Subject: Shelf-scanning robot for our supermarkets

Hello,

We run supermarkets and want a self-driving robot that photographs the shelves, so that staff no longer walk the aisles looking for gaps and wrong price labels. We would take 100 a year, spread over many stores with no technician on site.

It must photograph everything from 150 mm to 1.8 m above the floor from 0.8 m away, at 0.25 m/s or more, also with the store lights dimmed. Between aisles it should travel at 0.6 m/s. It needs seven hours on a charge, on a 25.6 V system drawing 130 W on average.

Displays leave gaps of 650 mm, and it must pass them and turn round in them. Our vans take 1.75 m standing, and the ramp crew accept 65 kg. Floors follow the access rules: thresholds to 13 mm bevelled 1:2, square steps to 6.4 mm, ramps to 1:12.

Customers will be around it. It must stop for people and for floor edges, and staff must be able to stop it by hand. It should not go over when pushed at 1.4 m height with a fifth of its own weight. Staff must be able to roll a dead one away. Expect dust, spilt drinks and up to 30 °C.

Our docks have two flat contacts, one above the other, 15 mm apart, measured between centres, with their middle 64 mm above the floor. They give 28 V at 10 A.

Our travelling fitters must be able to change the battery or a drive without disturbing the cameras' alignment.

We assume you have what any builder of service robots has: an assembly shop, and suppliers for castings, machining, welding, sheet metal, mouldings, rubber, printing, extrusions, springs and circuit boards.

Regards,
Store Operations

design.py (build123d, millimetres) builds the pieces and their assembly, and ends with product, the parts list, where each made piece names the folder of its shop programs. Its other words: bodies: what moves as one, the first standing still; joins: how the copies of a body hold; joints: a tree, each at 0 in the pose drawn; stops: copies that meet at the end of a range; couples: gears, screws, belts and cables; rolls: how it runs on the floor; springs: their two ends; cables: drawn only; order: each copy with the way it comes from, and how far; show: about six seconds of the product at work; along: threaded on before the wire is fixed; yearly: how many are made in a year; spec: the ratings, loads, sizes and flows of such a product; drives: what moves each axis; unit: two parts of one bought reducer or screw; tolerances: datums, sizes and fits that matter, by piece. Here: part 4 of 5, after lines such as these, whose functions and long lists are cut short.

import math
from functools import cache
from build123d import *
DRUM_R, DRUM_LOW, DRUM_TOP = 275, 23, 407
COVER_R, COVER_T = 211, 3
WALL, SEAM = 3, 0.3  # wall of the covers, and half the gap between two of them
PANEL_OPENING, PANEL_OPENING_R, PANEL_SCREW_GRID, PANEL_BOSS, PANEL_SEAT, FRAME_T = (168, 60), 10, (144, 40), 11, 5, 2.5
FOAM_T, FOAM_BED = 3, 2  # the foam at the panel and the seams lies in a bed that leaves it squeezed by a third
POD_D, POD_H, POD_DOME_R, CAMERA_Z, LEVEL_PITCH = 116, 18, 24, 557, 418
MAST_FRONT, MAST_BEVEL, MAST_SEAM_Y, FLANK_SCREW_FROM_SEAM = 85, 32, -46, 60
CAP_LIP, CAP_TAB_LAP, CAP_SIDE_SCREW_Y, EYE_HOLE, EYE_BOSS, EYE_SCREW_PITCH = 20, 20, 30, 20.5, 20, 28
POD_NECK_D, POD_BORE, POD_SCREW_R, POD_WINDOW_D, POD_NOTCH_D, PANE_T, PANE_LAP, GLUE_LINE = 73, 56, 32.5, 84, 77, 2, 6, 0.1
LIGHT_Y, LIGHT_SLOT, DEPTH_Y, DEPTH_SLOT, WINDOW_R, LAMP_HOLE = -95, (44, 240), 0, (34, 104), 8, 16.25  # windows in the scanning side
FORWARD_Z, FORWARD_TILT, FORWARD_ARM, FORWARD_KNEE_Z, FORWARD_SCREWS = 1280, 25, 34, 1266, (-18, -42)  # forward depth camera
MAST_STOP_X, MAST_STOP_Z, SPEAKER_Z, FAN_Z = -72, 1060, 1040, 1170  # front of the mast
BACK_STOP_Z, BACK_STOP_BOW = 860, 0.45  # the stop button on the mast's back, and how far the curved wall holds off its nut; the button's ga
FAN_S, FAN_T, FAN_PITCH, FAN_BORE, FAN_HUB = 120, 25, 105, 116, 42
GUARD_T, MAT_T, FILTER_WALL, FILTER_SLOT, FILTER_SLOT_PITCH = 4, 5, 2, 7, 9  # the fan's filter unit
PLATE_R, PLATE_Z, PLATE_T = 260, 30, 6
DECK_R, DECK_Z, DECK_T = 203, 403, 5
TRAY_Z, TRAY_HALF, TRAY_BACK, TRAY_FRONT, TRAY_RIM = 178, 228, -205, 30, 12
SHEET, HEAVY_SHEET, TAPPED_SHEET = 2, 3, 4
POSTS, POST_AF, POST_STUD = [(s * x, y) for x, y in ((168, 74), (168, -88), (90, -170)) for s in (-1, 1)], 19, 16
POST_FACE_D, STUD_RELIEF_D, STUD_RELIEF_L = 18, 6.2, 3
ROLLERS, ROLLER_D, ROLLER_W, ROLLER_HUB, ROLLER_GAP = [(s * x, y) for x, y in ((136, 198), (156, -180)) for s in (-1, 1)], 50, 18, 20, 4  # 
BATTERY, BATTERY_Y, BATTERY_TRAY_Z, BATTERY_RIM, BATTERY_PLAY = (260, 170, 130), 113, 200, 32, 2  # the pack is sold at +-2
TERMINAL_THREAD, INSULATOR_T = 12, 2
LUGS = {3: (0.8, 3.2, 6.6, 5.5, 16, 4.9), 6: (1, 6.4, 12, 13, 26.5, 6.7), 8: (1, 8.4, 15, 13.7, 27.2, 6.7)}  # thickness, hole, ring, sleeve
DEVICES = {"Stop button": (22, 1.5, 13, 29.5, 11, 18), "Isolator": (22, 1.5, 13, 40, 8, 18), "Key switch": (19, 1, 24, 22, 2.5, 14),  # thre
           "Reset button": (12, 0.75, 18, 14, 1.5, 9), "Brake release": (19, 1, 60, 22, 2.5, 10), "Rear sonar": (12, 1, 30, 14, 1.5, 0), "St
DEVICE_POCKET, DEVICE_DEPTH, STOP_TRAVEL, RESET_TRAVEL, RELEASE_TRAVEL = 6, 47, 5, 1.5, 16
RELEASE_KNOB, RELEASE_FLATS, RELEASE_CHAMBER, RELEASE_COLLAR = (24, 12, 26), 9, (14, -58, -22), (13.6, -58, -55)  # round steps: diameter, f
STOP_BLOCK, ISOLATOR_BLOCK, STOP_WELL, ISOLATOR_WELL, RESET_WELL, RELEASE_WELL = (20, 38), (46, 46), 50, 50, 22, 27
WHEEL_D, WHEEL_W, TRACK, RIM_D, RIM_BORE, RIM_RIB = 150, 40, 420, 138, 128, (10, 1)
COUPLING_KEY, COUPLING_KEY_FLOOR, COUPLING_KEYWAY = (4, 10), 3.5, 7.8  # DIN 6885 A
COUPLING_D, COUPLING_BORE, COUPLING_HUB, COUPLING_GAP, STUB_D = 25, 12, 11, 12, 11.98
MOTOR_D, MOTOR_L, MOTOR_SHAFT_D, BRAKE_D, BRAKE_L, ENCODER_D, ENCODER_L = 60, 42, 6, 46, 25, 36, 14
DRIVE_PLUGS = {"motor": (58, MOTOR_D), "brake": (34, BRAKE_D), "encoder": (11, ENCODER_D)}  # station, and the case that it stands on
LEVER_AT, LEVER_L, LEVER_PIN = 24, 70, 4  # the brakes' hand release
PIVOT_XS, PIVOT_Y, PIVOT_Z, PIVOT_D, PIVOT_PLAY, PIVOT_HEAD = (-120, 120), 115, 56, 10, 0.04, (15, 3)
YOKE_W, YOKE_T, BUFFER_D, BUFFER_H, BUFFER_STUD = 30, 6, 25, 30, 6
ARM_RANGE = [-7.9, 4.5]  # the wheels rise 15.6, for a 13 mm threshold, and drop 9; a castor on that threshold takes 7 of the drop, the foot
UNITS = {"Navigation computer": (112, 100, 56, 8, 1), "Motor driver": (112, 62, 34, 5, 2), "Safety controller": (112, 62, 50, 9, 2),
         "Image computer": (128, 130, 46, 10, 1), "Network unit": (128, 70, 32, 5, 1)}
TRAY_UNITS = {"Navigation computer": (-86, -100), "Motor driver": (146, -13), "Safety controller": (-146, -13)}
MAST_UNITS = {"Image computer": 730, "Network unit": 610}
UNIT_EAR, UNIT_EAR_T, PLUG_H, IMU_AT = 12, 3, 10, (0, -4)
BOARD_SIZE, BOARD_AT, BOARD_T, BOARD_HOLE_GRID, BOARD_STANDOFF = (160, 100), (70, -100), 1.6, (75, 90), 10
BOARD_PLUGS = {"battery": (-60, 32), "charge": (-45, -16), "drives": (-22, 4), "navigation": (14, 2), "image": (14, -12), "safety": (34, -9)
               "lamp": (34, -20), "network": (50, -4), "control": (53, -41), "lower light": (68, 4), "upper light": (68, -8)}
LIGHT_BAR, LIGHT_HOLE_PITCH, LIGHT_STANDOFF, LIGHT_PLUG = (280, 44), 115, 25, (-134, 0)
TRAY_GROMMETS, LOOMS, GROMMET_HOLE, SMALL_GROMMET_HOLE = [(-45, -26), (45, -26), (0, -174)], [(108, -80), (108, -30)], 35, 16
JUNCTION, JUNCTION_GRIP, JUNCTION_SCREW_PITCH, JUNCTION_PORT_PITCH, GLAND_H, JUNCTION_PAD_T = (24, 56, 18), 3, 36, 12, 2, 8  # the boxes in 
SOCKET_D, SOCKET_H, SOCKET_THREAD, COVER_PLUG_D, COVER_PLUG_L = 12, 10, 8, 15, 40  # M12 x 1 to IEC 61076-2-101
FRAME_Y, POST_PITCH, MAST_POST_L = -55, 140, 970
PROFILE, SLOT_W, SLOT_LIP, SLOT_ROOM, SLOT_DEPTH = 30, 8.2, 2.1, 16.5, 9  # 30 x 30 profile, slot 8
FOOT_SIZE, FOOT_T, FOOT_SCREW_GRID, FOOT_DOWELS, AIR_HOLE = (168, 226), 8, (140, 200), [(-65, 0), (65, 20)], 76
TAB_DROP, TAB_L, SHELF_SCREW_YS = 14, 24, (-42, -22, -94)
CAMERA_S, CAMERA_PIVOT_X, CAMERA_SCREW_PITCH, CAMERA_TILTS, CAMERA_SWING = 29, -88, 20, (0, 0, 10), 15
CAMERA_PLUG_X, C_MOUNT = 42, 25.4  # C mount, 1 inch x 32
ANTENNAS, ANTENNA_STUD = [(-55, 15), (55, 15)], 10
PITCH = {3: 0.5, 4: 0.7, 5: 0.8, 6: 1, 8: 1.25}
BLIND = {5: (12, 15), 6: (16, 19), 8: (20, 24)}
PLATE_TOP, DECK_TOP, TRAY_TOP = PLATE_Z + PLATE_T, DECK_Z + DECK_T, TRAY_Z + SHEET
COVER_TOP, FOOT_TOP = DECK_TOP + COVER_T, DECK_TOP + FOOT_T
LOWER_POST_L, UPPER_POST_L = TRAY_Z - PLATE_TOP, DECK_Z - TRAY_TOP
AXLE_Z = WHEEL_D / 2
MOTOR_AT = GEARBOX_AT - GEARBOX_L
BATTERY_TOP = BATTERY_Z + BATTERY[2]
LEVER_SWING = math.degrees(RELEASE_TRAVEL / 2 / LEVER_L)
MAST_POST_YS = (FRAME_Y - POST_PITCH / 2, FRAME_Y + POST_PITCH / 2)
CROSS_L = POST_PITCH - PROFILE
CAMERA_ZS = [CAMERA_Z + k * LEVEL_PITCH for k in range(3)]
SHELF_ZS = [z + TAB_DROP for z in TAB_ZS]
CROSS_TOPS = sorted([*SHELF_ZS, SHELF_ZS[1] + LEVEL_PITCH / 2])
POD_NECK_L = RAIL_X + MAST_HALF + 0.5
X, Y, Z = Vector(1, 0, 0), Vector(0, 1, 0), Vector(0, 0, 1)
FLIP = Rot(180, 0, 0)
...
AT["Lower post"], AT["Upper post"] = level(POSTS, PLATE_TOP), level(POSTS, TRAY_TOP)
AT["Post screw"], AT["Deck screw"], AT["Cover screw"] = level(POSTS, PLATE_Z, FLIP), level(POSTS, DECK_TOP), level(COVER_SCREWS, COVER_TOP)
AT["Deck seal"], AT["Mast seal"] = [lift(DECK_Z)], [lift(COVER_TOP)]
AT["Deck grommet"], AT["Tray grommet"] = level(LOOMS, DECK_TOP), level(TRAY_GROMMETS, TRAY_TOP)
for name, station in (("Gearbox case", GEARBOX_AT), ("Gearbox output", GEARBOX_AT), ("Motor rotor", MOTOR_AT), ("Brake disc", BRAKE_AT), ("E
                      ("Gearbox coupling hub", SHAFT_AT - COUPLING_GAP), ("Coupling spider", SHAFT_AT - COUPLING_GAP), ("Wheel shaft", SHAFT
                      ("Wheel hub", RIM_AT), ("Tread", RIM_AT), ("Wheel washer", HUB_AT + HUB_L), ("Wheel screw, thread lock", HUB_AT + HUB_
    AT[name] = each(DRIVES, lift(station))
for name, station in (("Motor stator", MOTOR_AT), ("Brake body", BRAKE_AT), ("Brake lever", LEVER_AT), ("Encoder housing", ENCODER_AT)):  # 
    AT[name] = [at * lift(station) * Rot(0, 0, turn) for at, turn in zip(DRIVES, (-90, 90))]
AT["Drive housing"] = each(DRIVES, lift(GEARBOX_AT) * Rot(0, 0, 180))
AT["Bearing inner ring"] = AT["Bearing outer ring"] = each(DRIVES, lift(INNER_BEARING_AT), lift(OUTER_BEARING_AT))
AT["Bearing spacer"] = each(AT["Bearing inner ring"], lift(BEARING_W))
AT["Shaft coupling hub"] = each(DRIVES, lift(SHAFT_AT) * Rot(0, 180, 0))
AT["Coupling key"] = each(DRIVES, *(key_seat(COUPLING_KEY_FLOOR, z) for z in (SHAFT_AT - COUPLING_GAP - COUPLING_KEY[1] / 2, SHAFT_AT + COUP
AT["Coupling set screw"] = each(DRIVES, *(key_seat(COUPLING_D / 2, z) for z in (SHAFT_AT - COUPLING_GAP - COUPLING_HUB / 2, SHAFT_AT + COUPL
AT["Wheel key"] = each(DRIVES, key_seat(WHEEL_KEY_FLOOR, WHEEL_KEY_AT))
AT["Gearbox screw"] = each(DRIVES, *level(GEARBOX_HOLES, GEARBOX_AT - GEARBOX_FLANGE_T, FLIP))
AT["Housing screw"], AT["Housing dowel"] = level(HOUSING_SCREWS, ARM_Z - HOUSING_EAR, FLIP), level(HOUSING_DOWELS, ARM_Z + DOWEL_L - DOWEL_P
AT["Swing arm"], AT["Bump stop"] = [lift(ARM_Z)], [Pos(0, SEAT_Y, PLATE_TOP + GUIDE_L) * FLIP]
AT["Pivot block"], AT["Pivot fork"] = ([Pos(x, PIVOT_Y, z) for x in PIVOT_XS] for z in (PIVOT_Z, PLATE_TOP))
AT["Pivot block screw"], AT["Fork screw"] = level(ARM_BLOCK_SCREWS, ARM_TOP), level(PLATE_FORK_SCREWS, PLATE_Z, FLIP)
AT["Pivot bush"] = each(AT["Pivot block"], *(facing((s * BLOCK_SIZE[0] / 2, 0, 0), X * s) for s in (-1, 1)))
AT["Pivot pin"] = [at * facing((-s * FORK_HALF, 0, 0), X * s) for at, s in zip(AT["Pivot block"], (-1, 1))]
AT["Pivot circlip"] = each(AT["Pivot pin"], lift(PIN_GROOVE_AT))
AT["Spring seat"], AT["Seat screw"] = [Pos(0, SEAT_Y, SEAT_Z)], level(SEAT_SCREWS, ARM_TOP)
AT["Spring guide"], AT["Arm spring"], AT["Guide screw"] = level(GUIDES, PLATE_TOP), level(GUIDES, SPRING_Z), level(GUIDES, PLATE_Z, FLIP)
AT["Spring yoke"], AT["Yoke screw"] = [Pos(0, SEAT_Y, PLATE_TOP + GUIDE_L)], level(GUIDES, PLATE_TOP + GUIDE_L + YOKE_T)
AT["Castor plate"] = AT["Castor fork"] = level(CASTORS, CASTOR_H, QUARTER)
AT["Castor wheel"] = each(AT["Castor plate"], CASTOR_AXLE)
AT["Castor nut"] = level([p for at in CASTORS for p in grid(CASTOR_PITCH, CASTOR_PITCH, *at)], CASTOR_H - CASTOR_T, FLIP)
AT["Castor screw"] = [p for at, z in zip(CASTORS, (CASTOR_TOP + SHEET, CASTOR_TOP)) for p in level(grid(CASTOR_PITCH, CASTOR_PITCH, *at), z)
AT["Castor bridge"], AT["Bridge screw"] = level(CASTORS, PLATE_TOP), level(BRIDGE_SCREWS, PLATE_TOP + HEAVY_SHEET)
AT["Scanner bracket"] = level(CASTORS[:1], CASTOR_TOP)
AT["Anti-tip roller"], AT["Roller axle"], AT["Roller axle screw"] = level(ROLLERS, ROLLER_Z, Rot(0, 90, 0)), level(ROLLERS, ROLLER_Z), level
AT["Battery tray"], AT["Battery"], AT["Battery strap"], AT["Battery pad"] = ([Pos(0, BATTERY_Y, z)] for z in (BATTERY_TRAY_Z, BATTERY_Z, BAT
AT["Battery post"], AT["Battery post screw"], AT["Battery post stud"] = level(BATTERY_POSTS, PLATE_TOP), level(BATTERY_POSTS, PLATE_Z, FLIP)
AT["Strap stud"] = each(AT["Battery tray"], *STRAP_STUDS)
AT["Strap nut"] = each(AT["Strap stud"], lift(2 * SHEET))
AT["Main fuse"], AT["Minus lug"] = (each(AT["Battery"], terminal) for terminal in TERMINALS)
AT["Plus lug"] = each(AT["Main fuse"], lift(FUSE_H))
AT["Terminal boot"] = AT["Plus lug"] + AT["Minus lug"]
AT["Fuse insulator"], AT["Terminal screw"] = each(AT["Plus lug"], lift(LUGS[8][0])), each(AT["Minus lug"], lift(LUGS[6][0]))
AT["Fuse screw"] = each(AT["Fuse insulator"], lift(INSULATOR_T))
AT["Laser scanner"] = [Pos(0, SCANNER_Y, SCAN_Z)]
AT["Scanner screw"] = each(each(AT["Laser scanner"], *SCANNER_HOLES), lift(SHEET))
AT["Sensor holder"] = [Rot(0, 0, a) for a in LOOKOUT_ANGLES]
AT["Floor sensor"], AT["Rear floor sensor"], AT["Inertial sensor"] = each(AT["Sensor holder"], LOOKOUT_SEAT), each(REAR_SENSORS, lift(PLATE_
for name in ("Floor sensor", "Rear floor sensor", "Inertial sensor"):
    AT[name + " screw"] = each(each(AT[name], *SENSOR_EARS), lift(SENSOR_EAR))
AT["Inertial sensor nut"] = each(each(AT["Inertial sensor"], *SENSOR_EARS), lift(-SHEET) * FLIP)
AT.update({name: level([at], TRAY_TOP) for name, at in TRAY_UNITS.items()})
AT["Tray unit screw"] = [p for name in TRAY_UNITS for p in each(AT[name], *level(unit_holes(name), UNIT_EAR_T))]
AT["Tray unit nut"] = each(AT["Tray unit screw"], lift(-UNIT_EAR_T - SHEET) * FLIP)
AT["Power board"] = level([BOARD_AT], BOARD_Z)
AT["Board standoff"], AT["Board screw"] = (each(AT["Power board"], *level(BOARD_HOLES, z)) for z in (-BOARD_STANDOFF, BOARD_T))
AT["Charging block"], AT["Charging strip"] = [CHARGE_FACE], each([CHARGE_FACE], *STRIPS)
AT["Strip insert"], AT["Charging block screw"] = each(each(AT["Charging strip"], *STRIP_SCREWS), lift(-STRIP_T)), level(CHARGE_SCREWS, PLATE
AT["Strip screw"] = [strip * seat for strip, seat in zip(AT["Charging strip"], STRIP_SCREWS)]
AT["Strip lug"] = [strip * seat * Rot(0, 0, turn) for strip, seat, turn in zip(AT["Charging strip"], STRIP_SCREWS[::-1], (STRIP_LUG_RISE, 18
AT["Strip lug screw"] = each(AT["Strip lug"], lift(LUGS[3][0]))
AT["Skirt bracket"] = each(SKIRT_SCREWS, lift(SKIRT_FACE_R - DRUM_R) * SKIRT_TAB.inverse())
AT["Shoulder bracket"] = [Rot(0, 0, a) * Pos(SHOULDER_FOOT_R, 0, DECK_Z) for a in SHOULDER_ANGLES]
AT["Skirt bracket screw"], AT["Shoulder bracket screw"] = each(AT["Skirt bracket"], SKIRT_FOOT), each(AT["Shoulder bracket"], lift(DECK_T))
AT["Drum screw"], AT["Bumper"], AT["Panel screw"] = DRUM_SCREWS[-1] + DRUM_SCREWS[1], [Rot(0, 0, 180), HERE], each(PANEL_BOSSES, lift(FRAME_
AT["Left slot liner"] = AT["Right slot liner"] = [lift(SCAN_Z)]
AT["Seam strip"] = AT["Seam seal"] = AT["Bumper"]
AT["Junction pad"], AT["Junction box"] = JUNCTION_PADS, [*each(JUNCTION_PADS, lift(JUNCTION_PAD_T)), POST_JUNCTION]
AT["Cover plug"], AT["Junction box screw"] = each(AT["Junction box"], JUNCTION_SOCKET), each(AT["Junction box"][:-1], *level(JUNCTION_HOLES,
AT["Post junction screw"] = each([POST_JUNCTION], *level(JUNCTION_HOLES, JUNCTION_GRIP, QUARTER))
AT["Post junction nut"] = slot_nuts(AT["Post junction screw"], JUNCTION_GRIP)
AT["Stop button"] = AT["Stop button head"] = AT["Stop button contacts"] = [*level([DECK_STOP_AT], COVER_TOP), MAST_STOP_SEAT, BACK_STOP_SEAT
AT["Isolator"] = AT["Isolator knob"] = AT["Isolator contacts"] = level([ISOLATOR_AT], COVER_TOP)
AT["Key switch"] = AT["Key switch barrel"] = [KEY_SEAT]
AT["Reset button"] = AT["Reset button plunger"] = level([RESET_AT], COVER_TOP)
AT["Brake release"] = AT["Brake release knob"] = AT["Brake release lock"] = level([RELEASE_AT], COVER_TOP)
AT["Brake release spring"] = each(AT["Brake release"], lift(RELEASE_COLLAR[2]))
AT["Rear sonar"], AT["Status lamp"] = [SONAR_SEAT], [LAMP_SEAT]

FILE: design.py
for name, panel in (("Stop button", WALL), ("Isolator", COVER_T), ("Key switch", PANEL_SEAT), ("Reset button", COVER_T), ("Brake release", COVER_T), ("Rear sonar", PANEL_SEAT), ("Status lamp", WALL)):
    AT[name + " nut"] = each(AT[name], lift(-panel) * FLIP)
AT["Stop button nut"][-1] = AT["Stop button nut"][-1] * lift(BACK_STOP_BOW)

# Mast frame
AT["Mast foot"], AT["Mast post"] = [Pos(0, FRAME_Y, DECK_TOP)], [Pos(0, y, FOOT_TOP) * Rot(0, 0, turn) for y, turn in zip(MAST_POST_YS, (180, 0))]
AT["Foot screw"], AT["Foot nut"] = each(AT["Mast foot"], *level(grid(*FOOT_SCREW_GRID), FOOT_T)), each(AT["Mast foot"], *level(grid(*FOOT_SCREW_GRID), -DECK_T, FLIP))
AT["Foot dowel"], AT["Mast post screw"] = each(AT["Mast foot"], *level(FOOT_DOWELS, -DECK_T)), each(AT["Mast post"], lift(-FOOT_T) * FLIP)
AT["Gusset"] = each(each(AT["Mast post"], HERE, Rot(0, 0, 180)), Pos(PROFILE / 2, 0))
AT["Gusset foot screw"], AT["Gusset post screw"] = each(AT["Gusset"], *GUSSET_FOOT_SCREWS), each(AT["Gusset"], *GUSSET_POST_SCREWS)
AT["Gusset slot nut"] = slot_nuts(AT["Gusset post screw"], HEAVY_SHEET)
AT["Cross member"] = [facing((0, FRAME_Y, z - PROFILE / 2), Y) for z in CROSS_TOPS]
AT["Cross member screw"] = [post * seat * lift(-SLOT_DEPTH) for seat in CROSS_SCREWS for post in AT["Mast post"]]
AT["Bulkhead"] = [lift(z) for z in SHELF_ZS]
AT["Camera bracket"] = each(AT["Bulkhead"], lift(SHEET))
AT["Bulkhead nut"], AT["Bulkhead grommet"] = each(each(AT["Bulkhead"], *SHELF_TABS, *FLANK_TABS), lift(-SHEET) * FLIP), each(AT["Bulkhead"], *level(LOOMS, SHEET))
AT["Bulkhead screw"] = each(AT["Bulkhead"], *(Pos(0, y, layers * SHEET) for y, layers in zip(SHELF_SCREW_YS, (2, 2, 1))))
AT["Bulkhead slot nut"] = slot_nuts(each(AT["Bulkhead"], *(Pos(0, y) * QUARTER for y in SHELF_SCREW_YS)), 0)
AT.update({name: [facing((PROFILE / 2, FRAME_Y, z), X)] for name, z in MAST_UNITS.items()})
AT["Mast unit screw"] = [p for name in MAST_UNITS for p in each(AT[name], *level(unit_holes(name), UNIT_EAR_T, QUARTER))]
AT["Mast unit slot nut"] = slot_nuts(AT["Mast unit screw"], UNIT_EAR_T)
AT["Antenna plate"] = [lift(FOOT_TOP + MAST_POST_L)]
AT["Antenna grommet"] = level(ANTENNAS, SHELF_ZS[-1] + SHEET)
AT["Antenna plate screw"] = each(AT["Mast post"], lift(MAST_POST_L + SHEET))
AT["Antenna"], AT["Antenna nut"] = each(AT["Antenna plate"], *level(ANTENNAS, SHEET)), each(AT["Antenna plate"], *level(ANTENNAS, 0, FLIP))

# Cameras and lights
AT["Shelf camera"] = [Pos(CAMERA_PIVOT_X, MAST_SEAM_Y, z) * Rot(0, tilt, 0) for z, tilt in zip(CAMERA_ZS, CAMERA_TILTS)]
AT["Lens"], AT["Shelf camera screw"] = each(AT["Shelf camera"], LENS_SEAT), each(each(AT["Shelf camera"], *CAMERA_HOLES), lift(SHEET))
AT["Lens glass"] = AT["Lens"]
AT["Rail screw"], AT["Rail grommet"], AT["Camera pod"] = each(RAIL_SCREWS, lift(SHEET)), RAIL_GROMMETS, POD_SEATS
AT["Flank bracket"] = [at * Rot(0, 0, 180 * (k % 2)) for k, at in enumerate(RAIL_SCREWS)]
AT["Flank nut"] = each(AT["Flank bracket"], FLANK_EAR * lift(-SHEET) * FLIP)
AT["Pod screw"], AT["Pod window"] = each(POD_SEATS, *level(ring(POD_SCREW_R, 3, 90), -SHEET, FLIP)), each(POD_SEATS, lift(POD_NECK_L + POD_H - PANE_T))
AT["Light bar"] = each(LIGHT_SEATS, lift(LIGHT_STANDOFF))
AT["Light bar standoff"], AT["Light bar screw"] = each(LIGHT_SEATS, *level(LIGHT_HOLES, 0)), each(AT["Light bar"], *level(LIGHT_HOLES, BOARD_T))
AT["Forward bracket"], AT["Depth camera"] = [FORWARD_KNEE], DEPTH_CAMERAS
AT["Depth camera screw"] = each(each(AT["Depth camera"], *DEPTH_HOLES), lift(-SHEET) * FLIP)
AT["Forward bracket screw"] = [FORWARD_KNEE * facing((0, SHEET, z), Y, Z) for z in FORWARD_SCREWS]
AT["Forward bracket slot nut"] = slot_nuts(AT["Forward bracket screw"], SHEET)
AT["Camera holder"], AT["Ceiling camera"], AT["Cap window"] = [EYE], [EYE * lift(-EYE_BOSS)], [EYE * lift(-PANE_T)]
AT["Ceiling camera screw"] = each(each(AT["Ceiling camera"], *EYE_BOSSES), lift(-FRAME_T) * FLIP)
AT["Lens seal"], AT["Top lens seal"] = (each(seats, lift(-SHEET - FOAM_T)) for seats in (POD_SEATS[:-1], POD_SEATS[-1:]))
AT["Side hood"], AT["Forward hood"], AT["Hood gasket"] = HOOD_FACES[:-1], HOOD_FACES[-1:], HOOD_FACES

# Mast covers
AT["Light window"], AT["Depth window"] = (each(places, lift(-WALL - GLUE_LINE - PANE_T)) for places in (LIGHT_WINDOWS, DEPTH_WINDOWS))
AT["Speaker"], AT["Shell screw"] = [on_front(SPEAKER_Z) * lift(-WALL - GLUE_LINE)], SHELL_SCREWS[-1] + SHELL_SCREWS[1]
AT["Cap screw"], AT["Cap tab"] = CAP_SCREWS, [at * lift(-WALL - bond) for at, bond in zip(CAP_SCREWS, CAP_TAB_BONDS)]
AT["Cap nut"] = each(AT["Cap tab"], lift(-SHEET) * FLIP)

# Cooling: the fan draws about 40 m3/h through its filter, far above the floor's dust, and keeps the mast under slight pressure.
# The air passes down over the computers and leaves under the drum's rim, 8 K warmer
AT["Filter guard"] = AT["Filter cover"] = [FAN_SEAT]
AT["Fan frame"] = AT["Fan impeller"] = [FAN_SEAT * lift(-WALL) * FLIP]
AT["Filter mat"], AT["Fan screw"], AT["Fan nut"] = [FAN_SEAT * lift(GUARD_T)], each([FAN_SEAT], *level(FAN_HOLES, GUARD_T)), each(AT["Fan frame"], *level(FAN_HOLES, FAN_T))

# The screws and set screws of drives, swing arm, posts and mast frame go in with medium thread lock; those at plastics and terminals go in dry
SCREWS = {name: spec for spec, names in {
    "ISO4762 M3x6": ("Board screw", "Light bar screw", "Shelf camera screw", "Depth camera screw"),
    "ISO4762 M3x8": ("Rear floor sensor screw", "Inertial sensor screw", "Strip screw", "Strip lug screw"),
    "ISO4762 M3x10": ("Post junction screw",),
    "ISO7380 M4x10": ("Cover screw", "Shell screw", "Cap screw", "Rail screw"),
    "ISO10642 M4x10": ("Shoulder bracket screw",),
    "ISO4762 M4x12": ("Roller axle screw",),
    "ISO10642 M4x40": ("Fan screw",),
    "ISO4762 M5x10": ("Scanner screw", "Bridge screw", "Tray unit screw", "Charging block screw", "Skirt bracket screw", "Gusset foot screw", "Gusset post screw",
                      "Bulkhead screw", "Mast unit screw", "Forward bracket screw"),
    "ISO4762 M5x16": ("Gearbox screw",),
    "ISO7380 M6x16": ("Castor screw", "Yoke screw", "Seat screw", "Wheel screw, thread lock"),
    "ISO4762 M6x10": ("Terminal screw", "Fork screw"),
    "ISO4762 M6x20": ("Post screw", "Battery post screw", "Pivot block screw", "Guide screw", "Fuse screw"),
    "ISO4762 M6x35": ("Housing screw",),
    "ISO10642 M6x16": ("Deck screw",),
    "ISO4762 M8x16": ("Antenna plate screw",),
    "ISO4762 M8x25": ("Foot screw",),
    "ISO4762 M8x35": ("Cross member screw",),
    "ISO10642 M8x25": ("Mast post screw",),
    "TAPPING 2.9x9.5": ("Panel screw", "Pod screw", "Ceiling camera screw", "Floor sensor screw", "Junction box screw")}.items() for name in names}


def placed(name, piece=None):
    """The copies of a piece; a screw needs only its name."""
    return [at * (piece or screw(SCREWS[name])) for at in AT[name]]


# ---- Pieces

RED, WHITE, BLACK, ALU, ZINC = "#cf1f2e plastic", "#f4f6f8 plastic", "black plastic", "anodised aluminium", "zinc steel"

MADE = {("ABS V0", RED): ("Rear drum", "Front drum"),
        ("ABS V0", WHITE): ("Rear mast shell", "Front mast shell", "Cap", "Deck cover"),
        ("PA12", "#f4f6f8 paint"): ("Control panel",),
        ("ABS V0", "#232c48 plastic"): ("Camera pod",),
        ("PA12", "#7d848c plastic"): ("Charging block", "Panel frame"),
        ("PA12", BLACK): ("Camera holder", "Sensor holder", "Left slot liner", "Right slot liner", "Side hood", "Forward hood", "Junction pad"),
        ("PA12", RED): ("Seam strip",),
        ("acrylic", "clear"): ("Pod window", "Light window", "Depth window", "Cap window"),
        ("aluminium 6061-T6", ALU): ("Swing arm", "Deck", "Mast foot", "Lower post", "Upper post", "Battery post", "Drive housing", "Pivot block"),
        ("aluminium 6061-T6", "aluminium"): ("Wheel hub",),
        ("aluminium 6063-T6", ALU): ("Mast post", "Cross member", "Skirt bracket"),
        ("aluminium 5052-H32", ALU): ("Electronics tray", "Bulkhead", "Camera rail", "Camera bracket", "Forward bracket", "Antenna plate", "Cap tab", "Flank bracket"),
        ("steel DC01", ZINC): ("Castor bridge", "Scanner bracket", "Wheel washer", "Battery tray", "Battery strap", "Shoulder bracket", "Gusset"),
        ("mild steel S235", ZINC): ("Bottom plate", "Pivot fork", "Spring seat", "Spring yoke"),
        ("alloy steel 42CrMo4", "blackened steel"): ("Wheel shaft",),
        ("stainless steel 303", "stainless steel"): ("Bearing spacer", "Pivot pin", "Spring guide", "Roller axle"),
        ("spring steel", "blackened steel"): ("Arm spring",),
        ("TPU", "#55585c rubber"): ("Tread",),
        ("foam", "black rubber"): ("Battery pad", "Lens seal", "Top lens seal", "Hood gasket"),
        ("copper", "nickel"): ("Charging strip",),
        ("FR4", "green plastic"): ("Power board",),
        ("FR4", "white plastic"): ("Light bar",)}


def thread(at, d, length, male=False, pitch=None):
    """A thread that runs down from a place."""
    return {"male": male, "d": d, "pitch": pitch or PITCH[d], "from": at.position, "to": (at * lift(-length)).position}


def bought(name, material, finish, grams, *threads, **more):
    return {"bought": name, "material": material, "finish": finish, "grams": grams, **({"threads": list(threads)} if threads else {}), **more}


def device(piece, name, finish, grams, **parts):
    """A panel device with its nut; further parts are given as (finish, grams)."""
    d, pitch, length = DEVICES[piece][:3]
    return {piece: bought(name, "PA6", finish, grams, thread(HERE, d, length, True, pitch)),
            piece + " nut": bought(name, "PA6", "grey plastic", 0.4 if d < 20 else 1.2, thread(FLIP, d, 3 if d < 20 else 6, pitch=pitch)),
            **{f"{piece} {part}": bought(name, "PA6", *look) for part, look in parts.items()}}


GEARMOTOR = "brushless servo motor 24 V 100 W 3000 rpm with Hall sensors, planetary gearbox 30:1, 15 N m, with spring-applied brake 0.5 N m, hand release and encoder 1000 pulses"
COUPLING, CASTOR = "jaw coupling 25 x 34, steel hubs, keyed bores 12, spider 64 Shore D, 12 N m", "non-marking swivel castor 75 x 25, grey rubber, plate 60 x 60, 60 kg"
FAN, FILTER = "axial fan 120 x 120 x 25 with closed corners, 24 V 3.8 W, 135 m3/h", "filter unit 120 x 120: finger guard, washable mat G3 and clip-on cover"
RELEASE = "key-locked pull knob 19 mm for a Bowden cable, 16 mm stroke, spring return, with a 24 V signal switch"
ANTENNA, LENS = "Wi-Fi and LTE stub antenna, M10 bulkhead mount", "C-mount lens, 69 degree field"
PIECES = {
    **{name: {"folder": name.lower().replace(" ", "_"), "material": material, "finish": finish} for (material, finish), names in MADE.items() for name in names},
    **{name: {"bought": spec, "finish": ZINC} for name, spec in SCREWS.items()},
    **{name: {"bought": spec} for spec, names in {
        "ISO10511 M4": ("Fan nut",), "ISO7040 M6": ("Castor nut", "Strap nut"), "ISO7040 M8": ("Foot nut",), "ISO2338 6x12": ("Housing dowel", "Foot dowel"), "ISO4026 M3x5": ("Coupling set screw",),
        "CLINCH M3": ("Inertial sensor nut",), "CLINCH M4": ("Bulkhead nut", "Cap nut", "Flank nut"), "CLINCH M5": ("Tray unit nut",), "INSERT M3x6": ("Strip insert",),
        "STUD M6x16": ("Battery post stud", "Strap stud"),
        "STANDOFF M3x10": ("Board standoff",), "STANDOFF M3x25": ("Light bar standoff",), "BEARING 6202": ("Bearing inner ring", "Bearing outer ring")}.items() for name in names},
    **{name: bought("T-slot nut for profile 30, slot 8, M5, with sprung ball, steel", "mild steel", ZINC, 9, thread(lift(1.6), 5, 6.8)) for name in AT if name.endswith("slot nut")},
    **{name: bought(f"rubber grommet for a {hole} mm hole, {hole} x {bore}, {panel} mm panel", "rubber", "black rubber", grams, flexible=True) for name, hole, bore, panel, grams in (
        ("Tray grommet", 35, 28, 2, 5), ("Bulkhead grommet", 35, 28, 2, 5), ("Deck grommet", 35, 28, 5, 6), ("Rail grommet", 16, 12, 2, 1), ("Antenna grommet", 16, 12, 2, 1))},
    "Drum screw": bought("flanged button head screw M4 x 10, ISO 7380-2", "steel", "blackened steel", 1.7, thread(HERE, 4, 10, True)),
    "Mast seal": bought("self-adhesive EPDM foam strip 6 x 10", "foam", "black rubber", 8),
    "Deck seal": bought("self-adhesive EPDM foam strip 9 x 5", "foam", "black rubber", 7),
    "Seam seal": bought("self-adhesive EPDM foam strip 9 x 3", "foam", "black rubber", 1.5),
    "Panel gasket": bought("self-adhesive EPDM foam strip 3 x 3", "foam", "black rubber", 0.6),
    "Post junction nut": bought("T-slot nut for profile 30, slot 8, M3, with sprung ball, steel", "mild steel", ZINC, 9, thread(lift(1.6), 3, 6.8)),
    "Junction box": bought("passive junction box with cable glands and a keyed M12 connector, 12 pins, 30 V 1.5 A", "PA6", "grey plastic", 30, thread(JUNCTION_SOCKET, SOCKET_D, SOCKET_H, True, 1)),
    "Cover plug": bought("keyed M12 plug, 12 pins, 30 V 1.5 A, moulded on a spiral lead", "PA6", BLACK, 10, thread(HERE, SOCKET_D, SOCKET_THREAD, pitch=1)),
    "Gearbox case": bought(GEARMOTOR, "steel", "steel", 680),
    "Gearbox output": bought(GEARMOTOR, "steel", "steel", 210),
    "Motor stator": bought(GEARMOTOR, "steel and copper", "black paint", 540),
    "Motor rotor": bought(GEARMOTOR, "steel", "steel", 140),
    "Brake body": bought(GEARMOTOR, "steel", ZINC, 180),
    "Brake disc": bought(GEARMOTOR, "steel", "blackened steel", 13),
    "Brake lever": bought(GEARMOTOR, "steel", ZINC, 22),
    "Encoder housing": bought(GEARMOTOR, "PA6", BLACK, 20),
    "Encoder disc": bought(GEARMOTOR, "steel", "steel", 5),
    **{name: bought(COUPLING, "steel C45", "blackened steel", 40, thread(facing((0, COUPLING_D / 2, -COUPLING_HUB / 2), Y), 3, COUPLING_D / 2 - COUPLING_KEYWAY))
       for name in ("Gearbox coupling hub", "Shaft coupling hub")},
    "Coupling spider": bought(COUPLING, "TPU", "green plastic", 3),
    "Coupling key": bought("parallel key DIN6885 A 4 x 4 x 10, steel C45", "steel C45", "bright steel", 1.1),
    "Wheel key": bought("parallel key DIN6885 A 5 x 5 x 16, steel C45", "steel C45", "bright steel", 2.9),
    "Bearing circlip": bought("bore circlip DIN 472 35 x 1.5, groove 37 x 1.6", "spring steel", "blackened spring steel", 3.3, flexible=True),
    "Pivot circlip": bought("shaft circlip DIN 471 10 x 1, groove 9.6 x 1.1", "spring steel", "blackened spring steel", 0.4, flexible=True),
    "Pivot bush": bought("flanged plain bush 10 x 12 x 10, flange 18, plastic", "filled pa6 with solid lubricant", "dark grey plastic", 0.7),
    "Bump stop": bought("polyurethane rubber buffer 25 x 30, 90 Shore A, with a steel stud M6 x 6", "rubber", "black rubber", 22, thread(HERE, 6, BUFFER_STUD, True)),
    "Castor plate": bought(CASTOR, "zinc steel", ZINC, 86),
    "Castor fork": bought(CASTOR, "zinc steel", ZINC, 125),
    "Castor wheel": bought(CASTOR, "rubber", "grey rubber", 90),
    "Anti-tip roller": bought("nylon wheel 50 x 18, plain bore for an 8 mm axle, hub 20, 50 kg", "PA6", BLACK, 35),
    "Battery": bought("LiFePO4 battery pack 25.6 V 40 Ah with protection board (BMS), thermistor and charge gauge on CAN", "ABS", "#27405e plastic", 10000,
                      *(thread(at, 6, TERMINAL_THREAD) for at in TERMINALS)),
    "Terminal boot": bought("insulating battery terminal boot for 6 mm2", "rubber", "black rubber", 5, flexible=True),
    "Main fuse": bought("terminal fuse 30 A 58 V", "ceramic and copper", "green plastic", 20),
    "Fuse insulator": bought("insulating shoulder washer for M6, 14 x 2, sleeve 8 x 4", "pps, glass-filled", BLACK, 0.5),
    "Plus lug": bought("insulated ring terminal M8, 6 mm2", "copper, tinned", "yellow plastic", 2.6),
    "Minus lug": bought("insulated ring terminal M6, 6 mm2", "copper, tinned", "yellow plastic", 2.2),
    "Strip lug": bought("insulated ring terminal M3, 2.5 mm2", "copper, tinned", "blue plastic", 0.7),
    "Navigation computer": bought("fanless navigation computer 24 V 20 W", "aluminium", "dark grey paint", 850),
    "Image computer": bought("fanless image computer with solid-state store, 24 V 35 W", "aluminium", "dark grey paint", 1050),
    "Motor driver": bought("dual brushless servo driver 24 V, 2 x 10 A, with two-channel safe torque off, safe brake outputs and encoder outputs", "aluminium", "black paint", 320),
    "Safety controller": bought("two-channel safety controller with speed monitor, 24 V 4 W", "PC", "yellow plastic", 300),
    "Network unit": bought("Wi-Fi and LTE router 12 V 5 W", "aluminium", "grey paint", 280),
    "Inertial sensor": bought("six-axis inertial sensor, USB, 5 V", "aluminium", "orange paint", 20),
    **{name: bought("optical floor-drop sensor, time of flight, 20 to 600 mm, 24 V", "ABS", "blue plastic", 18) for name in ("Floor sensor", "Rear floor sensor")},
    "Laser scanner": bought("safety laser scanner 24 V 4 W", "aluminium", "#26282b paint", 670, *(thread(at, 5, 10) for at in SCANNER_HOLES)),
    "Bumper": bought("safety switching edge 22 x 7 with a clip foot, 880 long", "rubber EPDM", "#23252a rubber", 150, flexible=True),
    "Fan frame": bought(FAN, "pbt, glass-filled", BLACK, 100),
    "Fan impeller": bought(FAN, "pbt, glass-filled", "dark grey plastic", 70),
    "Filter guard": bought(FILTER, "ABS", WHITE, 28),
    "Filter mat": bought(FILTER, "foam", "grey rubber", 3),
    "Filter cover": bought(FILTER, "ABS", WHITE, 24),
    "Shelf camera": bought("industrial colour camera 12 MP, USB 3, 5 V 3 W, C mount", "aluminium", "#3b4654 paint", 80,
                           thread(LENS_SEAT, C_MOUNT, 6, pitch=C_MOUNT / 32), *(thread(at, 3, 5) for at in CAMERA_HOLES)),
    "Lens": bought(LENS, "aluminium", "black paint", 30, thread(HERE, C_MOUNT, 4, True, C_MOUNT / 32)),
    "Lens glass": bought(LENS, "glass", "clear", 40),
    "Depth camera": bought("stereo depth camera 90 x 25 x 25, USB 3, 5 V 2 W", "aluminium", "#30343a paint", 72, *(thread(at * FLIP, 3, 5) for at in DEPTH_HOLES)),
    "Ceiling camera": bought("visible-light camera module 2 MP with M12 lens, USB, 5 V 1 W", "PC", BLACK, 15),  # it takes its bearings from the shop's ceiling lamps
    "Antenna": bought(ANTENNA, "ABS", BLACK, 30, thread(HERE, ANTENNA_STUD, 12, True, 1)),
    "Antenna nut": bought(ANTENNA, "brass", "nickel", 3, thread(FLIP, ANTENNA_STUD, 3, pitch=1)),
    "Speaker": bought("voice loudspeaker 50 mm, 8 ohm, 1 W", "steel", "black paint", 28),
    **device("Stop button", "emergency stop switch 22 mm with yellow collar, mushroom 40, twist release, 2 NC", "yellow plastic", 14, head=("red plastic", 14), contacts=("grey plastic", 28)),
    **device("Isolator", "rotary isolator switch 22 mm, two poles, 32 A 48 V DC", "dark grey plastic", 20, knob=(BLACK, 10), contacts=("grey plastic", 60)),
    **device("Key switch", "panel key switch 19 mm, 2 positions, maintained, 24 V", "#3a3d44 plastic", 18, barrel=("#55585c plastic", 6)),
    **device("Reset button", "flush push-button switch 12 mm, momentary, 24 V 2 A", "stainless steel", 5, plunger=("stainless steel", 1)),
    **device("Brake release", RELEASE, "stainless steel", 55, knob=(BLACK, 25), lock=("stainless steel", 15), spring=("stainless steel", 2)),
    **device("Rear sonar", "ultrasonic range sensor M12, 30 to 800 mm, 24 V", "#55585c plastic", 12),
    **device("Status lamp", "panel indicator lamp 16 mm, LED, 24 V DC, white dome", "white plastic", 12)}
PIECES["Lower post"]["threads"] = [thread(lift(LOWER_POST_L + POST_STUD), 8, POST_STUD - STUD_RELIEF_L, True)]
PIECES["Upper post"]["threads"] = [thread(FLIP, 8, BLIND[8][0])]


def copies(name, part=0, parts=1):
    """The names of a piece's copies, or one of so many equal shares of them."""
    share = len(AT[name]) // parts
    return [f"{name}-{part * share + k + 1}" for k in range(share)]


def shares(part, parts, *names):
    return [copy for name in names for copy in copies(name, part, parts)]


def joined(name, host, how):
    """Joins the copies of a piece, in equal shares, to the copies of its host."""
    return [[copy, carrier, how] for k, carrier in enumerate(copies(host)) for copy in copies(name, k, len(AT[host]))]


# ---- What moves

def way(at):
    return Plane(at).z_dir


def joint(name, at, on="frame", kind="hinge", **more):
    """A joint along a place's z; it moves the body of the same name."""
    return {"name": name, "type": kind, "on": on, "moves": name, "at": at.position, "axis": way(at), **more}


SIDES, ENDS = ("left", "right"), ("front", "rear")
BODIES = {"frame": ["Bottom plate-1"],
          "swing arm": shares(0, 1, "Swing arm", "Pivot block", "Pivot block screw", "Pivot bush", "Spring seat", "Seat screw", "Drive housing", "Housing screw", "Housing dowel",
                              "Bearing outer ring", "Bearing circlip", "Gearbox case", "Gearbox screw", "Motor stator", "Brake body", "Encoder housing"),
          "fan": ["Fan impeller-1"], "isolator": ["Isolator knob-1"], "key switch": ["Key switch barrel-1"], "reset": ["Reset button plunger-1"],
          "brake release": ["Brake release knob-1"], "release lock": ["Brake release lock-1"]}
# The frame stands on its two rigid castors with the 295 N that the springs leave. That holds 65 N on the mast's front stop button, 52 N with the castors reversed, and 51 N on the one on its back.
# A push at 1.4 m starts to lean it at 32 to 53 N; sideways and diagonally the corner rollers catch it after about 2 degrees and hold 63 to 83 N; straight ahead it holds 55 N
# Climbing a 6.4 mm square step takes 4.6 N m a wheel for the front castor and 4.8 for the wheels themselves, a 13 mm threshold bevelled 1:2 up to 7.1, of the rated 8;
# pulling presses the trailing arm down, which adds grip
JOINTS = [joint("swing arm", facing((0, PIVOT_Y, PIVOT_Z), X), range=ARM_RANGE),  # the wheels drop only when a castor lifts the frame
          joint("fan", AT["Fan impeller"][0] * lift(FAN_T / 2)),
          joint("isolator", AT["Isolator"][0], range=[-90, 0], holds_by=["Isolator-1", "Isolator knob-1"]),
          joint("key switch", KEY_SEAT, range=[-90, 0], holds_by=["Key switch-1", "Key switch barrel-1"]),
          joint("brake release", AT["Brake release"][0], kind="slide", range=[0, RELEASE_TRAVEL], after={"release lock": 90}),
          joint("release lock", AT["Brake release"][0], on="brake release", range=[0, 90], holds_by=["Brake release knob-1", "Brake release lock-1"]),
          joint("reset", AT["Reset button"][0] * FLIP, kind="slide", range=[0, RESET_TRAVEL])]  # its own spring returns it, and is left undrawn
for k, (side, end) in enumerate(zip(SIDES, ENDS)):
    BODIES[f"{side} wheel"] = shares(k, 2, "Wheel hub", "Tread", "Wheel shaft", "Wheel key", "Wheel washer", "Wheel screw, thread lock", "Bearing inner ring", "Bearing spacer",
                                     "Shaft coupling hub", "Coupling spider", "Gearbox coupling hub", "Coupling key", "Coupling set screw", "Gearbox output")
    BODIES[f"{side} motor"] = shares(k, 2, "Motor rotor", "Brake disc", "Encoder disc")
    for body, piece in ((f"{side} brake lever", "Brake lever"), (f"{end} swivel", "Castor fork"), (f"{end} castor", "Castor wheel")):
        BODIES[body] = copies(piece, k, 2)
    JOINTS += [joint(f"{side} wheel", facing(((k - 0.5) * TRACK, 0, AXLE_Z), -X), on="swing arm"),
               joint(f"{side} motor", facing(((2 * k - 1) * (MOTOR_AT - MOTOR_L / 2), 0, AXLE_Z), -X), on="swing arm"),
               joint(f"{side} brake lever", AT["Brake lever"][k] * Rot(0, -90, 0), on="swing arm", range=[0, LEVER_SWING]),
               joint(f"{end} swivel", AT["Castor fork"][k]),
               joint(f"{end} castor", AT["Castor wheel"][k], on=f"{end} swivel")]
for k, stop in enumerate(("deck stop", "mast stop", "back stop")):
    BODIES[stop] = copies("Stop button head", k, 3)
    JOINTS.append(joint(stop, AT["Stop button"][k] * FLIP, kind="slide", range=[0, STOP_TRAVEL], holds_by=shares(k, 3, "Stop button", "Stop button head")))
for k, at in enumerate(AT["Anti-tip roller"], 1):
    BODIES[f"roller {k}"] = [f"Anti-tip roller-{k}"]
    JOINTS.append(joint(f"roller {k}", at))


# ---- Order of assembly

HOODS, LENS_SEALS = shares(0, 1, "Side hood", "Forward hood"), shares(0, 1, "Lens seal", "Top lens seal")


def put(names, toward=None, travel=40):
    """One step; the copies leave their place toward a direction, or along a list of moves."""
    if isinstance(toward, list):
        return {"put": names, "path": toward}
    return {"put": names, **({"from": toward, "travel": travel} if toward else {})}


def fit(name, part=0, parts=1, travel=40, back=False):
    """Steps that bring copies in along their own z, one step for each direction."""
    ways = {}
    for copy in copies(name, part, parts):
        toward = way(AT[name][int(copy.rpartition("-")[2]) - 1]) * (-1 if back else 1)
        ways.setdefault(tuple(round(v, 5) + 0 for v in toward), []).append(copy)
    return [put(names, toward, travel) for toward, names in ways.items()]


def fits(*names, **how):
    return [step for name in names for step in fit(name, **how)]


def built(name, first, steps, toward, travel=40):
    """A group that is built aside and then brought in."""
    return [{"group": name, "steps": [put(first), *steps]}, put(["@" + name], toward, travel)]


def castor_bolts(k):
    """The nuts come in from the sides, under the castor's plate."""
    return [*fit("Castor screw", k, 2), *(put(copies("Castor nut", 2 * k + i, 4), [Z * -14, X * 10 * s, Z * -60]) for i, s in enumerate((-1, 1)))]


def drive_steps(k):
    side, out, one = SIDES[k], way(DRIVES[k]), dict(part=k, parts=2)
    keys, set_screws, spacers = (copies(name, k, 2) for name in ("Coupling key", "Coupling set screw", "Bearing spacer"))
    bearings = [shares(2 * k + i, 4, "Bearing inner ring", "Bearing outer ring") for i in (0, 1)]
    return built(f"{side} drive", copies("Drive housing", **one), [
        *built(f"{side} shaft", copies("Wheel shaft", **one), [
            put(bearings[0], out, 80), put(spacers[:1], out, 70), put(bearings[1], out, 60), put(spacers[1:], out, 50), *fit("Wheel key", **one),
            put(keys[1:], Z), *fit("Shaft coupling hub", **one), put(set_screws[1:], Z)], out, 90),
        *fit("Bearing circlip", **one),
        *built(f"{side} gearmotor", shares(k, 2, "Gearbox case", "Gearbox output", "Motor stator", "Motor rotor", "Brake body", "Brake disc", "Brake lever", "Encoder housing", "Encoder disc"), [
            put(keys[:1], Z), *fit("Gearbox coupling hub", **one), put(set_screws[:1], Z), *fit("Coupling spider", **one)], -out, 50),
        *fit("Gearbox screw", **one),
        *built(f"{side} wheel", copies("Wheel hub", **one), fit("Tread", **one), out, 70), *fits("Wheel washer", "Wheel screw, thread lock", **one)], out, PLATE_R)


def pivot_steps(k):
    """One pivot block with its bushes, pinned into its fork."""
    one = dict(part=k, parts=2)
    return built(f"{SIDES[k]} pivot", copies("Pivot block", **one), [*fit("Pivot bush", **one), *fit("Pivot fork", back=True, **one), *fit("Pivot pin", travel=70, back=True, **one),
                                                                    *fit("Pivot circlip", **one)], -Z)


def frame_steps(k):
    """One cross member, and the bulkhead and camera that stand on it. The gussets follow the lowest one."""
    one, drop = dict(part=k, parts=len(CROSS_TOPS)), FOOT_TOP + MAST_POST_L - CROSS_TOPS[k] + 80
    if CROSS_TOPS[k] not in SHELF_ZS:
        return [put(copies("Cross member", **one), X), *fit("Cross member screw", **one)]
    bay = dict(part=SHELF_ZS.index(CROSS_TOPS[k]), parts=len(SHELF_ZS))
    lens = built(f"lens {k + 1}", shares(*bay.values(), "Lens", "Lens glass"), [put([LENS_SEALS[bay["part"]]], X)], way(AT["Lens"][bay["part"]]))
    return [*built(f"cross member {k + 1}", copies("Cross member", **one), [put(copies("Bulkhead slot nut", **bay), Y, CROSS_L + 10)], X), *fit("Cross member screw", **one),
            *(fits("Gusset", "Gusset foot screw", "Gusset post screw") if k == 0 else []),
            *built(f"bulkhead {k + 1}", copies("Bulkhead", **bay), fits("Bulkhead nut", "Bulkhead grommet", travel=15, **bay), Z, drop),
            *built(f"camera {k + 1}", copies("Camera bracket", **bay), [put(copies("Shelf camera", **bay), Y), *fit("Shelf camera screw", **bay), *lens], Z, 60),
            *fit("Bulkhead screw", **bay)]


def depth_steps(k):
    """One depth camera with its hood and gasket."""
    one = dict(part=k, parts=len(DEPTH_CAMERAS))
    return [*fits("Depth camera", "Depth camera screw", **one), put([HOODS[k]], way(DEPTH_CAMERAS[k])), *fit("Hood gasket", **one)]


def junction_steps(k):
    """A cover's leads are wired into its box on the bench. The plug goes on while the cover stands beside the robot, and its spiral lead takes up the way in."""
    return [*fit("Junction pad", k, 3, 15), *fit("Junction box", k, 4), *fit("Junction box screw", k, 3), *fit("Cover plug", k, 4, 15)]


def drum_steps(k):
    """What both halves of the drum carry."""
    inward = X * (2 * k - 1)
    return [*built(f"seam strip {k + 1}", copies("Seam strip", k, 2), [put(copies("Seam seal", k, 2), -inward)], inward), put(copies("Bumper", k, 2), -Z), *junction_steps(k)]


# Service: each half of the drum draws off with its bumper and is unplugged; behind them lie fuses, boards and drives.
# With the front half and the strap off, the battery lifts 13 mm and slides out forward, over the scanner.
# With both halves off and the plate on blocks, a drive is freed of its three plugs, the release wire and four screws from below, and slides out along its axle
ORDER = [
    put(["Bottom plate-1"]), *fits("Spring guide", "Guide screw"), *fit("Spring seat", travel=60), *fit("Arm spring"),
    *built("yoke", ["Spring yoke-1"], fit("Bump stop"), Z), *fit("Yoke screw"),
    *(step for k, copy in enumerate(copies("Roller axle")) for step in built(f"roller {k + 1}", [copy], fit("Anti-tip roller", k, len(ROLLERS)), -Z)), *fit("Roller axle screw"),
    *built("axle", ["Swing arm-1"], [*fit("Housing dowel"), *pivot_steps(0), *pivot_steps(1), *fit("Pivot block screw")], Z, 120), *fits("Fork screw", "Seat screw"),
    *built("front castor", ["Castor bridge-1"], [put(shares(0, 2, "Castor plate", "Castor fork", "Castor wheel"), -Z), *fit("Scanner bracket"), *castor_bolts(0)], Z, 60),
    *built("rear castor", ["Castor bridge-2"], [put(shares(1, 2, "Castor plate", "Castor fork", "Castor wheel"), -Z), *castor_bolts(1)], Z, 60), *fit("Bridge screw"),
    *built("charging contacts", ["Charging block-1"], [*fit("Strip insert", travel=15), put(copies("Charging strip"), -Y), *fits("Strip screw", "Strip lug", "Strip lug screw", travel=15)], Z, 40),
    *fits("Charging block screw", "Laser scanner", "Scanner screw", "Rear floor sensor", "Rear floor sensor screw"), put(copies("Skirt bracket"), Z),
    *fits("Skirt bracket screw", "Lower post", "Post screw"),
    *built("electronics", ["Electronics tray-1"], [*fits("Tray unit nut", "Inertial sensor nut"), *fit("Board standoff", back=True),
                                                   *fits("Tray grommet", "Power board", "Board screw", "Inertial sensor", "Inertial sensor screw", *TRAY_UNITS, "Tray unit screw")], Z, 180),
    *fit("Upper post"),
    *built("battery stand", ["Battery tray-1"], fits("Battery post stud", "Strap stud", "Battery post", back=True), Z, 180), *fit("Battery post screw"),
    *built("deck", ["Deck-1"], [*fits("Foot dowel", "Deck grommet", "Deck seal"), *fit("Shoulder bracket", back=True), *fit("Shoulder bracket screw")], Z, 40), *fit("Deck screw"),
    *built("deck cover", ["Deck cover-1"], [put(["Stop button-1", "Stop button head-1"], Z), *fit("Stop button nut", 0, 3), *fit("Stop button contacts", 0, 3, back=True),
                                            put(["Isolator-1", "Isolator knob-1"], Z), *fit("Isolator nut"), *fit("Isolator contacts", back=True),
                                            put(["Reset button-1", "Reset button plunger-1"], Z), put(shares(0, 1, "Brake release", "Brake release knob", "Brake release lock", "Brake release spring"), Z),
                                            *fits("Reset button nut", "Brake release nut", "Mast seal")], Z, 70), *fit("Cover screw"),
    *built("mast", ["Mast foot-1"], [
        *fits("Mast post", "Mast post screw"),
        *(put(copies(name), Z, MAST_POST_L) for name in ("Gusset slot nut", "Mast unit slot nut", "Post junction nut", "Forward bracket slot nut")),
        *(step for k in range(len(CROSS_TOPS)) for step in frame_steps(k)), *fits(*MAST_UNITS, "Mast unit screw"),
        *fit("Junction box", 3, 4), *fit("Post junction screw"), *fit("Cover plug", 3, 4, 15),
        *built("forward camera", ["Forward bracket-1"], depth_steps(2), Y, 60), *fit("Forward bracket screw"),
        *fit("Antenna grommet"), *built("antennas", ["Antenna plate-1"], fits("Antenna", "Antenna nut"), Z, 40), *fit("Antenna plate screw"),
        *built("camera rail", ["Camera rail-1"], [
            *fit("Light bar standoff", back=True), *fits("Rail grommet", "Light bar", "Light bar screw", "Camera pod", "Pod screw", "Pod window"),
            *(step for k in (0, 1) for step in depth_steps(k))], -X, 70),
        *(step for k, copy in enumerate(copies("Flank bracket")) for step in built(f"flank bracket {k + 1}", [copy], fit("Flank nut", k, len(RAIL_SCREWS)), (-Y, Y)[k % 2], 60)),
        *fit("Rail screw")], Z, 60),
    *fits("Foot screw", "Foot nut"), *drive_steps(0), *drive_steps(1), *fit("Housing screw"),
    *built("rear mast shell", ["Rear mast shell-1"], [*fit("Light window", back=True), put(["Stop button-3", "Stop button head-3"], -Y),
                                                      *fit("Stop button nut", 2, 3), *fit("Stop button contacts", 2, 3, back=True)], -Y, 200),
    *built("front mast shell", ["Front mast shell-1"], [*fits("Depth window", "Speaker", back=True), *fits("Status lamp", "Status lamp nut"), put(["Stop button-2", "Stop button head-2"], Y),
                                                        *fit("Stop button nut", 1, 3), *fit("Stop button contacts", 1, 3, back=True), put(["Fan frame-1", "Fan impeller-1"], -Y),
                                                        *fits("Filter guard", "Fan screw", "Fan nut", travel=50), *junction_steps(2)],
           [Y * 42, Z * 50, Y * 120]),  # it is lifted over the deck's stop button
    *fits("Shell screw", "Filter mat", "Filter cover"),
    *built("cap", ["Cap-1"], [
        *(step for k, at in enumerate(CAP_SCREWS) for step in built(f"cap tab {k + 1}", copies("Cap tab", k, 4), fit("Cap nut", k, 4), -way(at), 15)),
        *fits("Camera holder", "Ceiling camera", back=True), *fits("Ceiling camera screw", "Cap window")], Z, 120), *fit("Cap screw"),
    # The battery goes in when the metalwork is done, and each terminal is covered as soon as it is made
    put(["Battery-1"], [Z * 13, Y * 260]), *built("strap", ["Battery strap-1"], fit("Battery pad", back=True), [Z * 19, Y * 200]),
    *fits("Strap nut", "Main fuse", "Plus lug", "Fuse insulator", "Fuse screw"), *fit("Terminal boot", 0, 2), *fits("Minus lug", "Terminal screw"), *fit("Terminal boot", 1, 2),
    *built("rear drum", ["Rear drum-1"], [*built("control panel", ["Control panel-1"], [put(["Panel gasket-1"], Y)], -Y), put(["Panel frame-1"], Y), *fit("Panel screw"),
                                          put(["Key switch-1", "Key switch barrel-1"], way(KEY_SEAT)), *fit("Rear sonar"),
                                          *fits("Key switch nut", "Rear sonar nut"), *drum_steps(0)], -Y, 300),
    *built("front drum", ["Front drum-1"], [*(put([copy], -Y) for copy in shares(0, 1, "Left slot liner", "Right slot liner", "Sensor holder")),
                                            *fits("Floor sensor", "Floor sensor screw"), *drum_steps(1)], Y, 300),
    *fit("Drum screw")]


# ---- Cables
# On the power board only plugs of the same rail and use are alike, and all but the battery's XT60 latch. The looms are tied every 150 mm; the ties are left undrawn

BEND, BOARD_PLUG_H, JOG = 5, 7, 32  # bend radius in diameters, a board plug's height, and the straight run at a plug or grommet
WIRES = {"plus": (5, "red"), "minus": (5, "black"), "charge plus": (3.5, "red"), "charge minus": (3.5, "black"), "power": (6, "black"), "motor": (6, "orange"),
         "supply": (4.5, "black"), "lead": (3, "black"), "safety": (4, "yellow"), "data": (4, "grey"), "network": (4.5, "blue"), "coax": (3, "brown"), "Bowden": (5, "black"), "wire": (1.5, "grey"),
         "spiral": (5, "yellow")}
SPIRAL_R, SPIRAL_TURNS, SPIRAL_PITCH = 18, 5, 6  # 570 mm of lead, which lets a cover stand 350 mm off


def cable(kind, start, *moves, ends=("frame", "frame")):
    """A cable from a point through its corners, with its ends on two bodies. A number is a move to that height, a pair a level move, anything else a point."""
    d, colour = WIRES[kind]
    points = [Vector(start)]
    for move in moves:
        x, y, z = points[-1]
        points.append(Vector(x, y, move) if isinstance(move, (int, float)) else Vector(*(*move, z)[:3]))
    ways = [(b - a).normalized() for a, b in zip(points, points[1:])]
    through = []
    for corner, before, after in zip(points[1:], ways, ways[1:]):
        reach = BEND * d * tan(before.get_angle(after) / 2)
        through += [(corner - before * reach, before), (corner + after * reach, after)] if reach > 0.5 else [(corner, after)]
    return {"d": d, "finish": colour + " rubber", "through": [[ends[0], points[0], ways[0]], *(["frame", *stop] for stop in through), [ends[1], points[-1], ways[-1]]]}

def spot(name, *local, copy=0):
    """A point on a copy."""
    return (AT[name][copy] * Pos(*local)).position


def behind_lug(name, stud, run=0, copy=0):
    *_, end, sleeve_d = LUGS[stud]
    return spot(name, end + run, 0, sleeve_d / 2, copy=copy)


def plug(name, k):
    return spot(name, *unit_plugs(name)[k], UNITS[name][2] + PLUG_H)


def board_plug(name, dx=0, dy=0):
    return spot("Power board", *BOARD_PLUGS[name], BOARD_T + BOARD_PLUG_H) + Vector(dx, dy)


def pole(k, side, run=0):
    """A terminal of the isolator's battery pole (-1) or charging pole (1), on its front (1) or its rear (-1)."""
    return spot("Isolator", k * ISOLATOR_BLOCK[0] / 4, side * (ISOLATOR_BLOCK[1] / 2 + run), 8 - DEVICE_DEPTH)


def onto(point):
    """Level to above a plug, and down onto it."""
    return [(point.X, point.Y), point]


def lane(name, k, side):
    """From a plug of a unit in the mast, and up (1) or down (-1)."""
    start = plug(name, k)
    return [start, start + X * 24, start + X * 24 + Z * side * JOG]


def loom(which, seat, top, low):
    """Down one of the mast's two looms, at one of six seats round its middle, or in the middle."""
    foot = Vector(LOOMS[which]) + Vector([*ring(7.5, 6), (0, 0)][seat])
    return [foot + Z * top, foot + Z * low]


NAV, DRIVER, SAFETY, IMAGE, NETWORK = UNITS
UNDER_TRAY, OVER_BATTERY, LOW_BAY, HIGH_BAY, DRIVE_LOOP_Y = TRAY_Z - 28, BATTERY_TOP + 20, SHELF_ZS[0] + 8, SHELF_ZS[1] - 70, -100
UNDER_BATTERY, DRUM_HARNESS_R = BATTERY_TRAY_Z - 4.5, DRUM_R - 22


def drive_cable(kind, part, k, through, height, socket):
    """From a plug on a gearmotor, under the release cable, round a loop that takes the swing arm's travel and through the tray's grommet, to the driver."""
    station, case = DRIVE_PLUGS[part]
    side, (x, y) = 2 * k - 1, TRAY_GROMMETS[k]
    start = Vector(side * station, 2 - PLUG_H - case / 2, AXLE_Z)
    return cable(kind, start, start - Y * 6, (start.X, DRIVE_LOOP_Y, PIVOT_Z), UNDER_TRAY, (x + side * through[0], y + through[1]), height,
                 *onto(plug(DRIVER, socket)), ends=("swing arm", "frame"))


def release_cables():
    """The sheath bears on the right brake's lever, and the wire runs on to the left one's, so the knob draws the two together."""
    left, right = (spot("Brake lever", 0, LEVER_L, 0, copy=k) for k in (0, 1))
    sheath = cable("Bowden", spot("Brake release", 0, 0, -DEVICES["Brake release"][2]), UNDER_TRAY + 8, (130, 40), (130, right.Y), right.Z, right + X * 1.5,
                   ends=("frame", "right brake lever"))
    wire = cable("wire", right, left, ends=("right brake lever", "left brake lever"))
    wire["through"][:0] = [["brake release", spot("Brake release", 0, 0, RELEASE_COLLAR[1]), -Z], *sheath["through"][:-1]]
    return [sheath, wire]


def to_image(seat, top, socket):
    return [*loom(1, seat, top, HIGH_BAY), *lane(IMAGE, socket, 1)[::-1]]


def light_cable(k, cross, seat, height):
    start = spot("Light bar", LIGHT_PLUG[0] - 4, LIGHT_PLUG[1], BOARD_T + 3, copy=k)
    return cable("lead", start, RAIL_GROMMETS[k].position.Z, (-85, LIGHT_Y), (-30, LIGHT_Y, cross), (60, LIGHT_Y), *loom(0, seat, cross, height), *onto(board_plug(("lower light", "upper light")[k])))


def port(box, key, run=GLAND_H):
    """A point before a gland of a junction box."""
    return (AT["Junction box"][box] * JUNCTION_PORTS[key] * lift(run)).position


def into_box(box, side, k):
    """Level to beside a junction box, down, and into a gland in its side."""
    beside = port(box, (side, k), 24 + 6 * k)
    return [*onto(beside), port(box, (side, k))]


def round_drum(angles, z):
    """Corners along the inside of a drum half, to which its leads are tied."""
    return [(DRUM_HARNESS_R * cos(a), DRUM_HARNESS_R * sin(a), z) for a in angles]


def bumper_cable(k):
    foot = port(k, "foot")
    start = Vector(foot.X, foot.Y).normalized() * (DRUM_R - WALL - 2) + Z * (DRUM_LOW + 2)
    return cable("lead", start, *onto(foot))


def panel_cable(name, bearing, k):
    """From a device on the control panel to the wall at a bearing, and along it to the rear half's box."""
    start, corner = (spot(name, 0, 0, -DEVICES[name][2] - run) for run in (0, 26))
    return cable("safety", start, corner, *round_drum(range(bearing, -150, -20), corner.Z), *into_box(0, -1, k))


def spiral_lead(k, hand, end):
    """From a cover's plug into an upright coil, which is wound anticlockwise (1) or clockwise (-1), and from its top down onto a plug."""
    start, seat = spot("Cover plug", 0, 0, COVER_PLUG_L - SOCKET_THREAD, copy=k), Plane(AT["Junction box"][k])
    centre, coil = start + (Z + seat.z_dir - seat.x_dir * hand) * SPIRAL_R, []
    for turn in range(0, 360 * (SPIRAL_TURNS + 1), 45):
        spoke = -seat.z_dir.rotate(Axis.Z, hand * turn) * SPIRAL_R
        coil.append(["frame", centre + spoke + Z * SPIRAL_PITCH * turn / 360, (Z.cross(spoke) * hand + Z * SPIRAL_PITCH / math.tau).normalized()])
    last = max(range(-8, -1), key=lambda i: coil[i][2].dot((end - coil[i][1]).normalized()))
    lead = cable("spiral", coil[last][1], *onto(end))
    lead["through"][:1] = [["frame", start, Z], *coil[:last + 1]]
    return lead


CABLES = [
    # Battery, isolator and charging contacts
    cable("plus", behind_lug("Plus lug", 8), pole(-1, 1).Z, pole(-1, 1)),
    cable("plus", pole(-1, -1), pole(-1, -1, JOG), *onto(board_plug("battery", 3.6))),
    cable("minus", behind_lug("Minus lug", 6), OVER_BATTERY, *onto(board_plug("battery", -3.6))),
    cable("charge plus", *(behind_lug("Strip lug", 3, run) for run in (0, 11)), UNDER_TRAY, (3, TRAY_GROMMETS[2][1] + 8), pole(1, 1).Z, (-20, 60), (-20, 90, 355), (-5, 215),
          pole(1, 1, 42), pole(1, 1)),
    cable("charge plus", pole(1, -1), pole(1, -1, JOG), *onto(board_plug("charge", dy=3))),
    cable("charge minus", *(behind_lug("Strip lug", 3, run, 1) for run in (0, 11)), UNDER_TRAY, (-3, TRAY_GROMMETS[2][1] + 8), 225, *onto(board_plug("charge", dy=-3))),
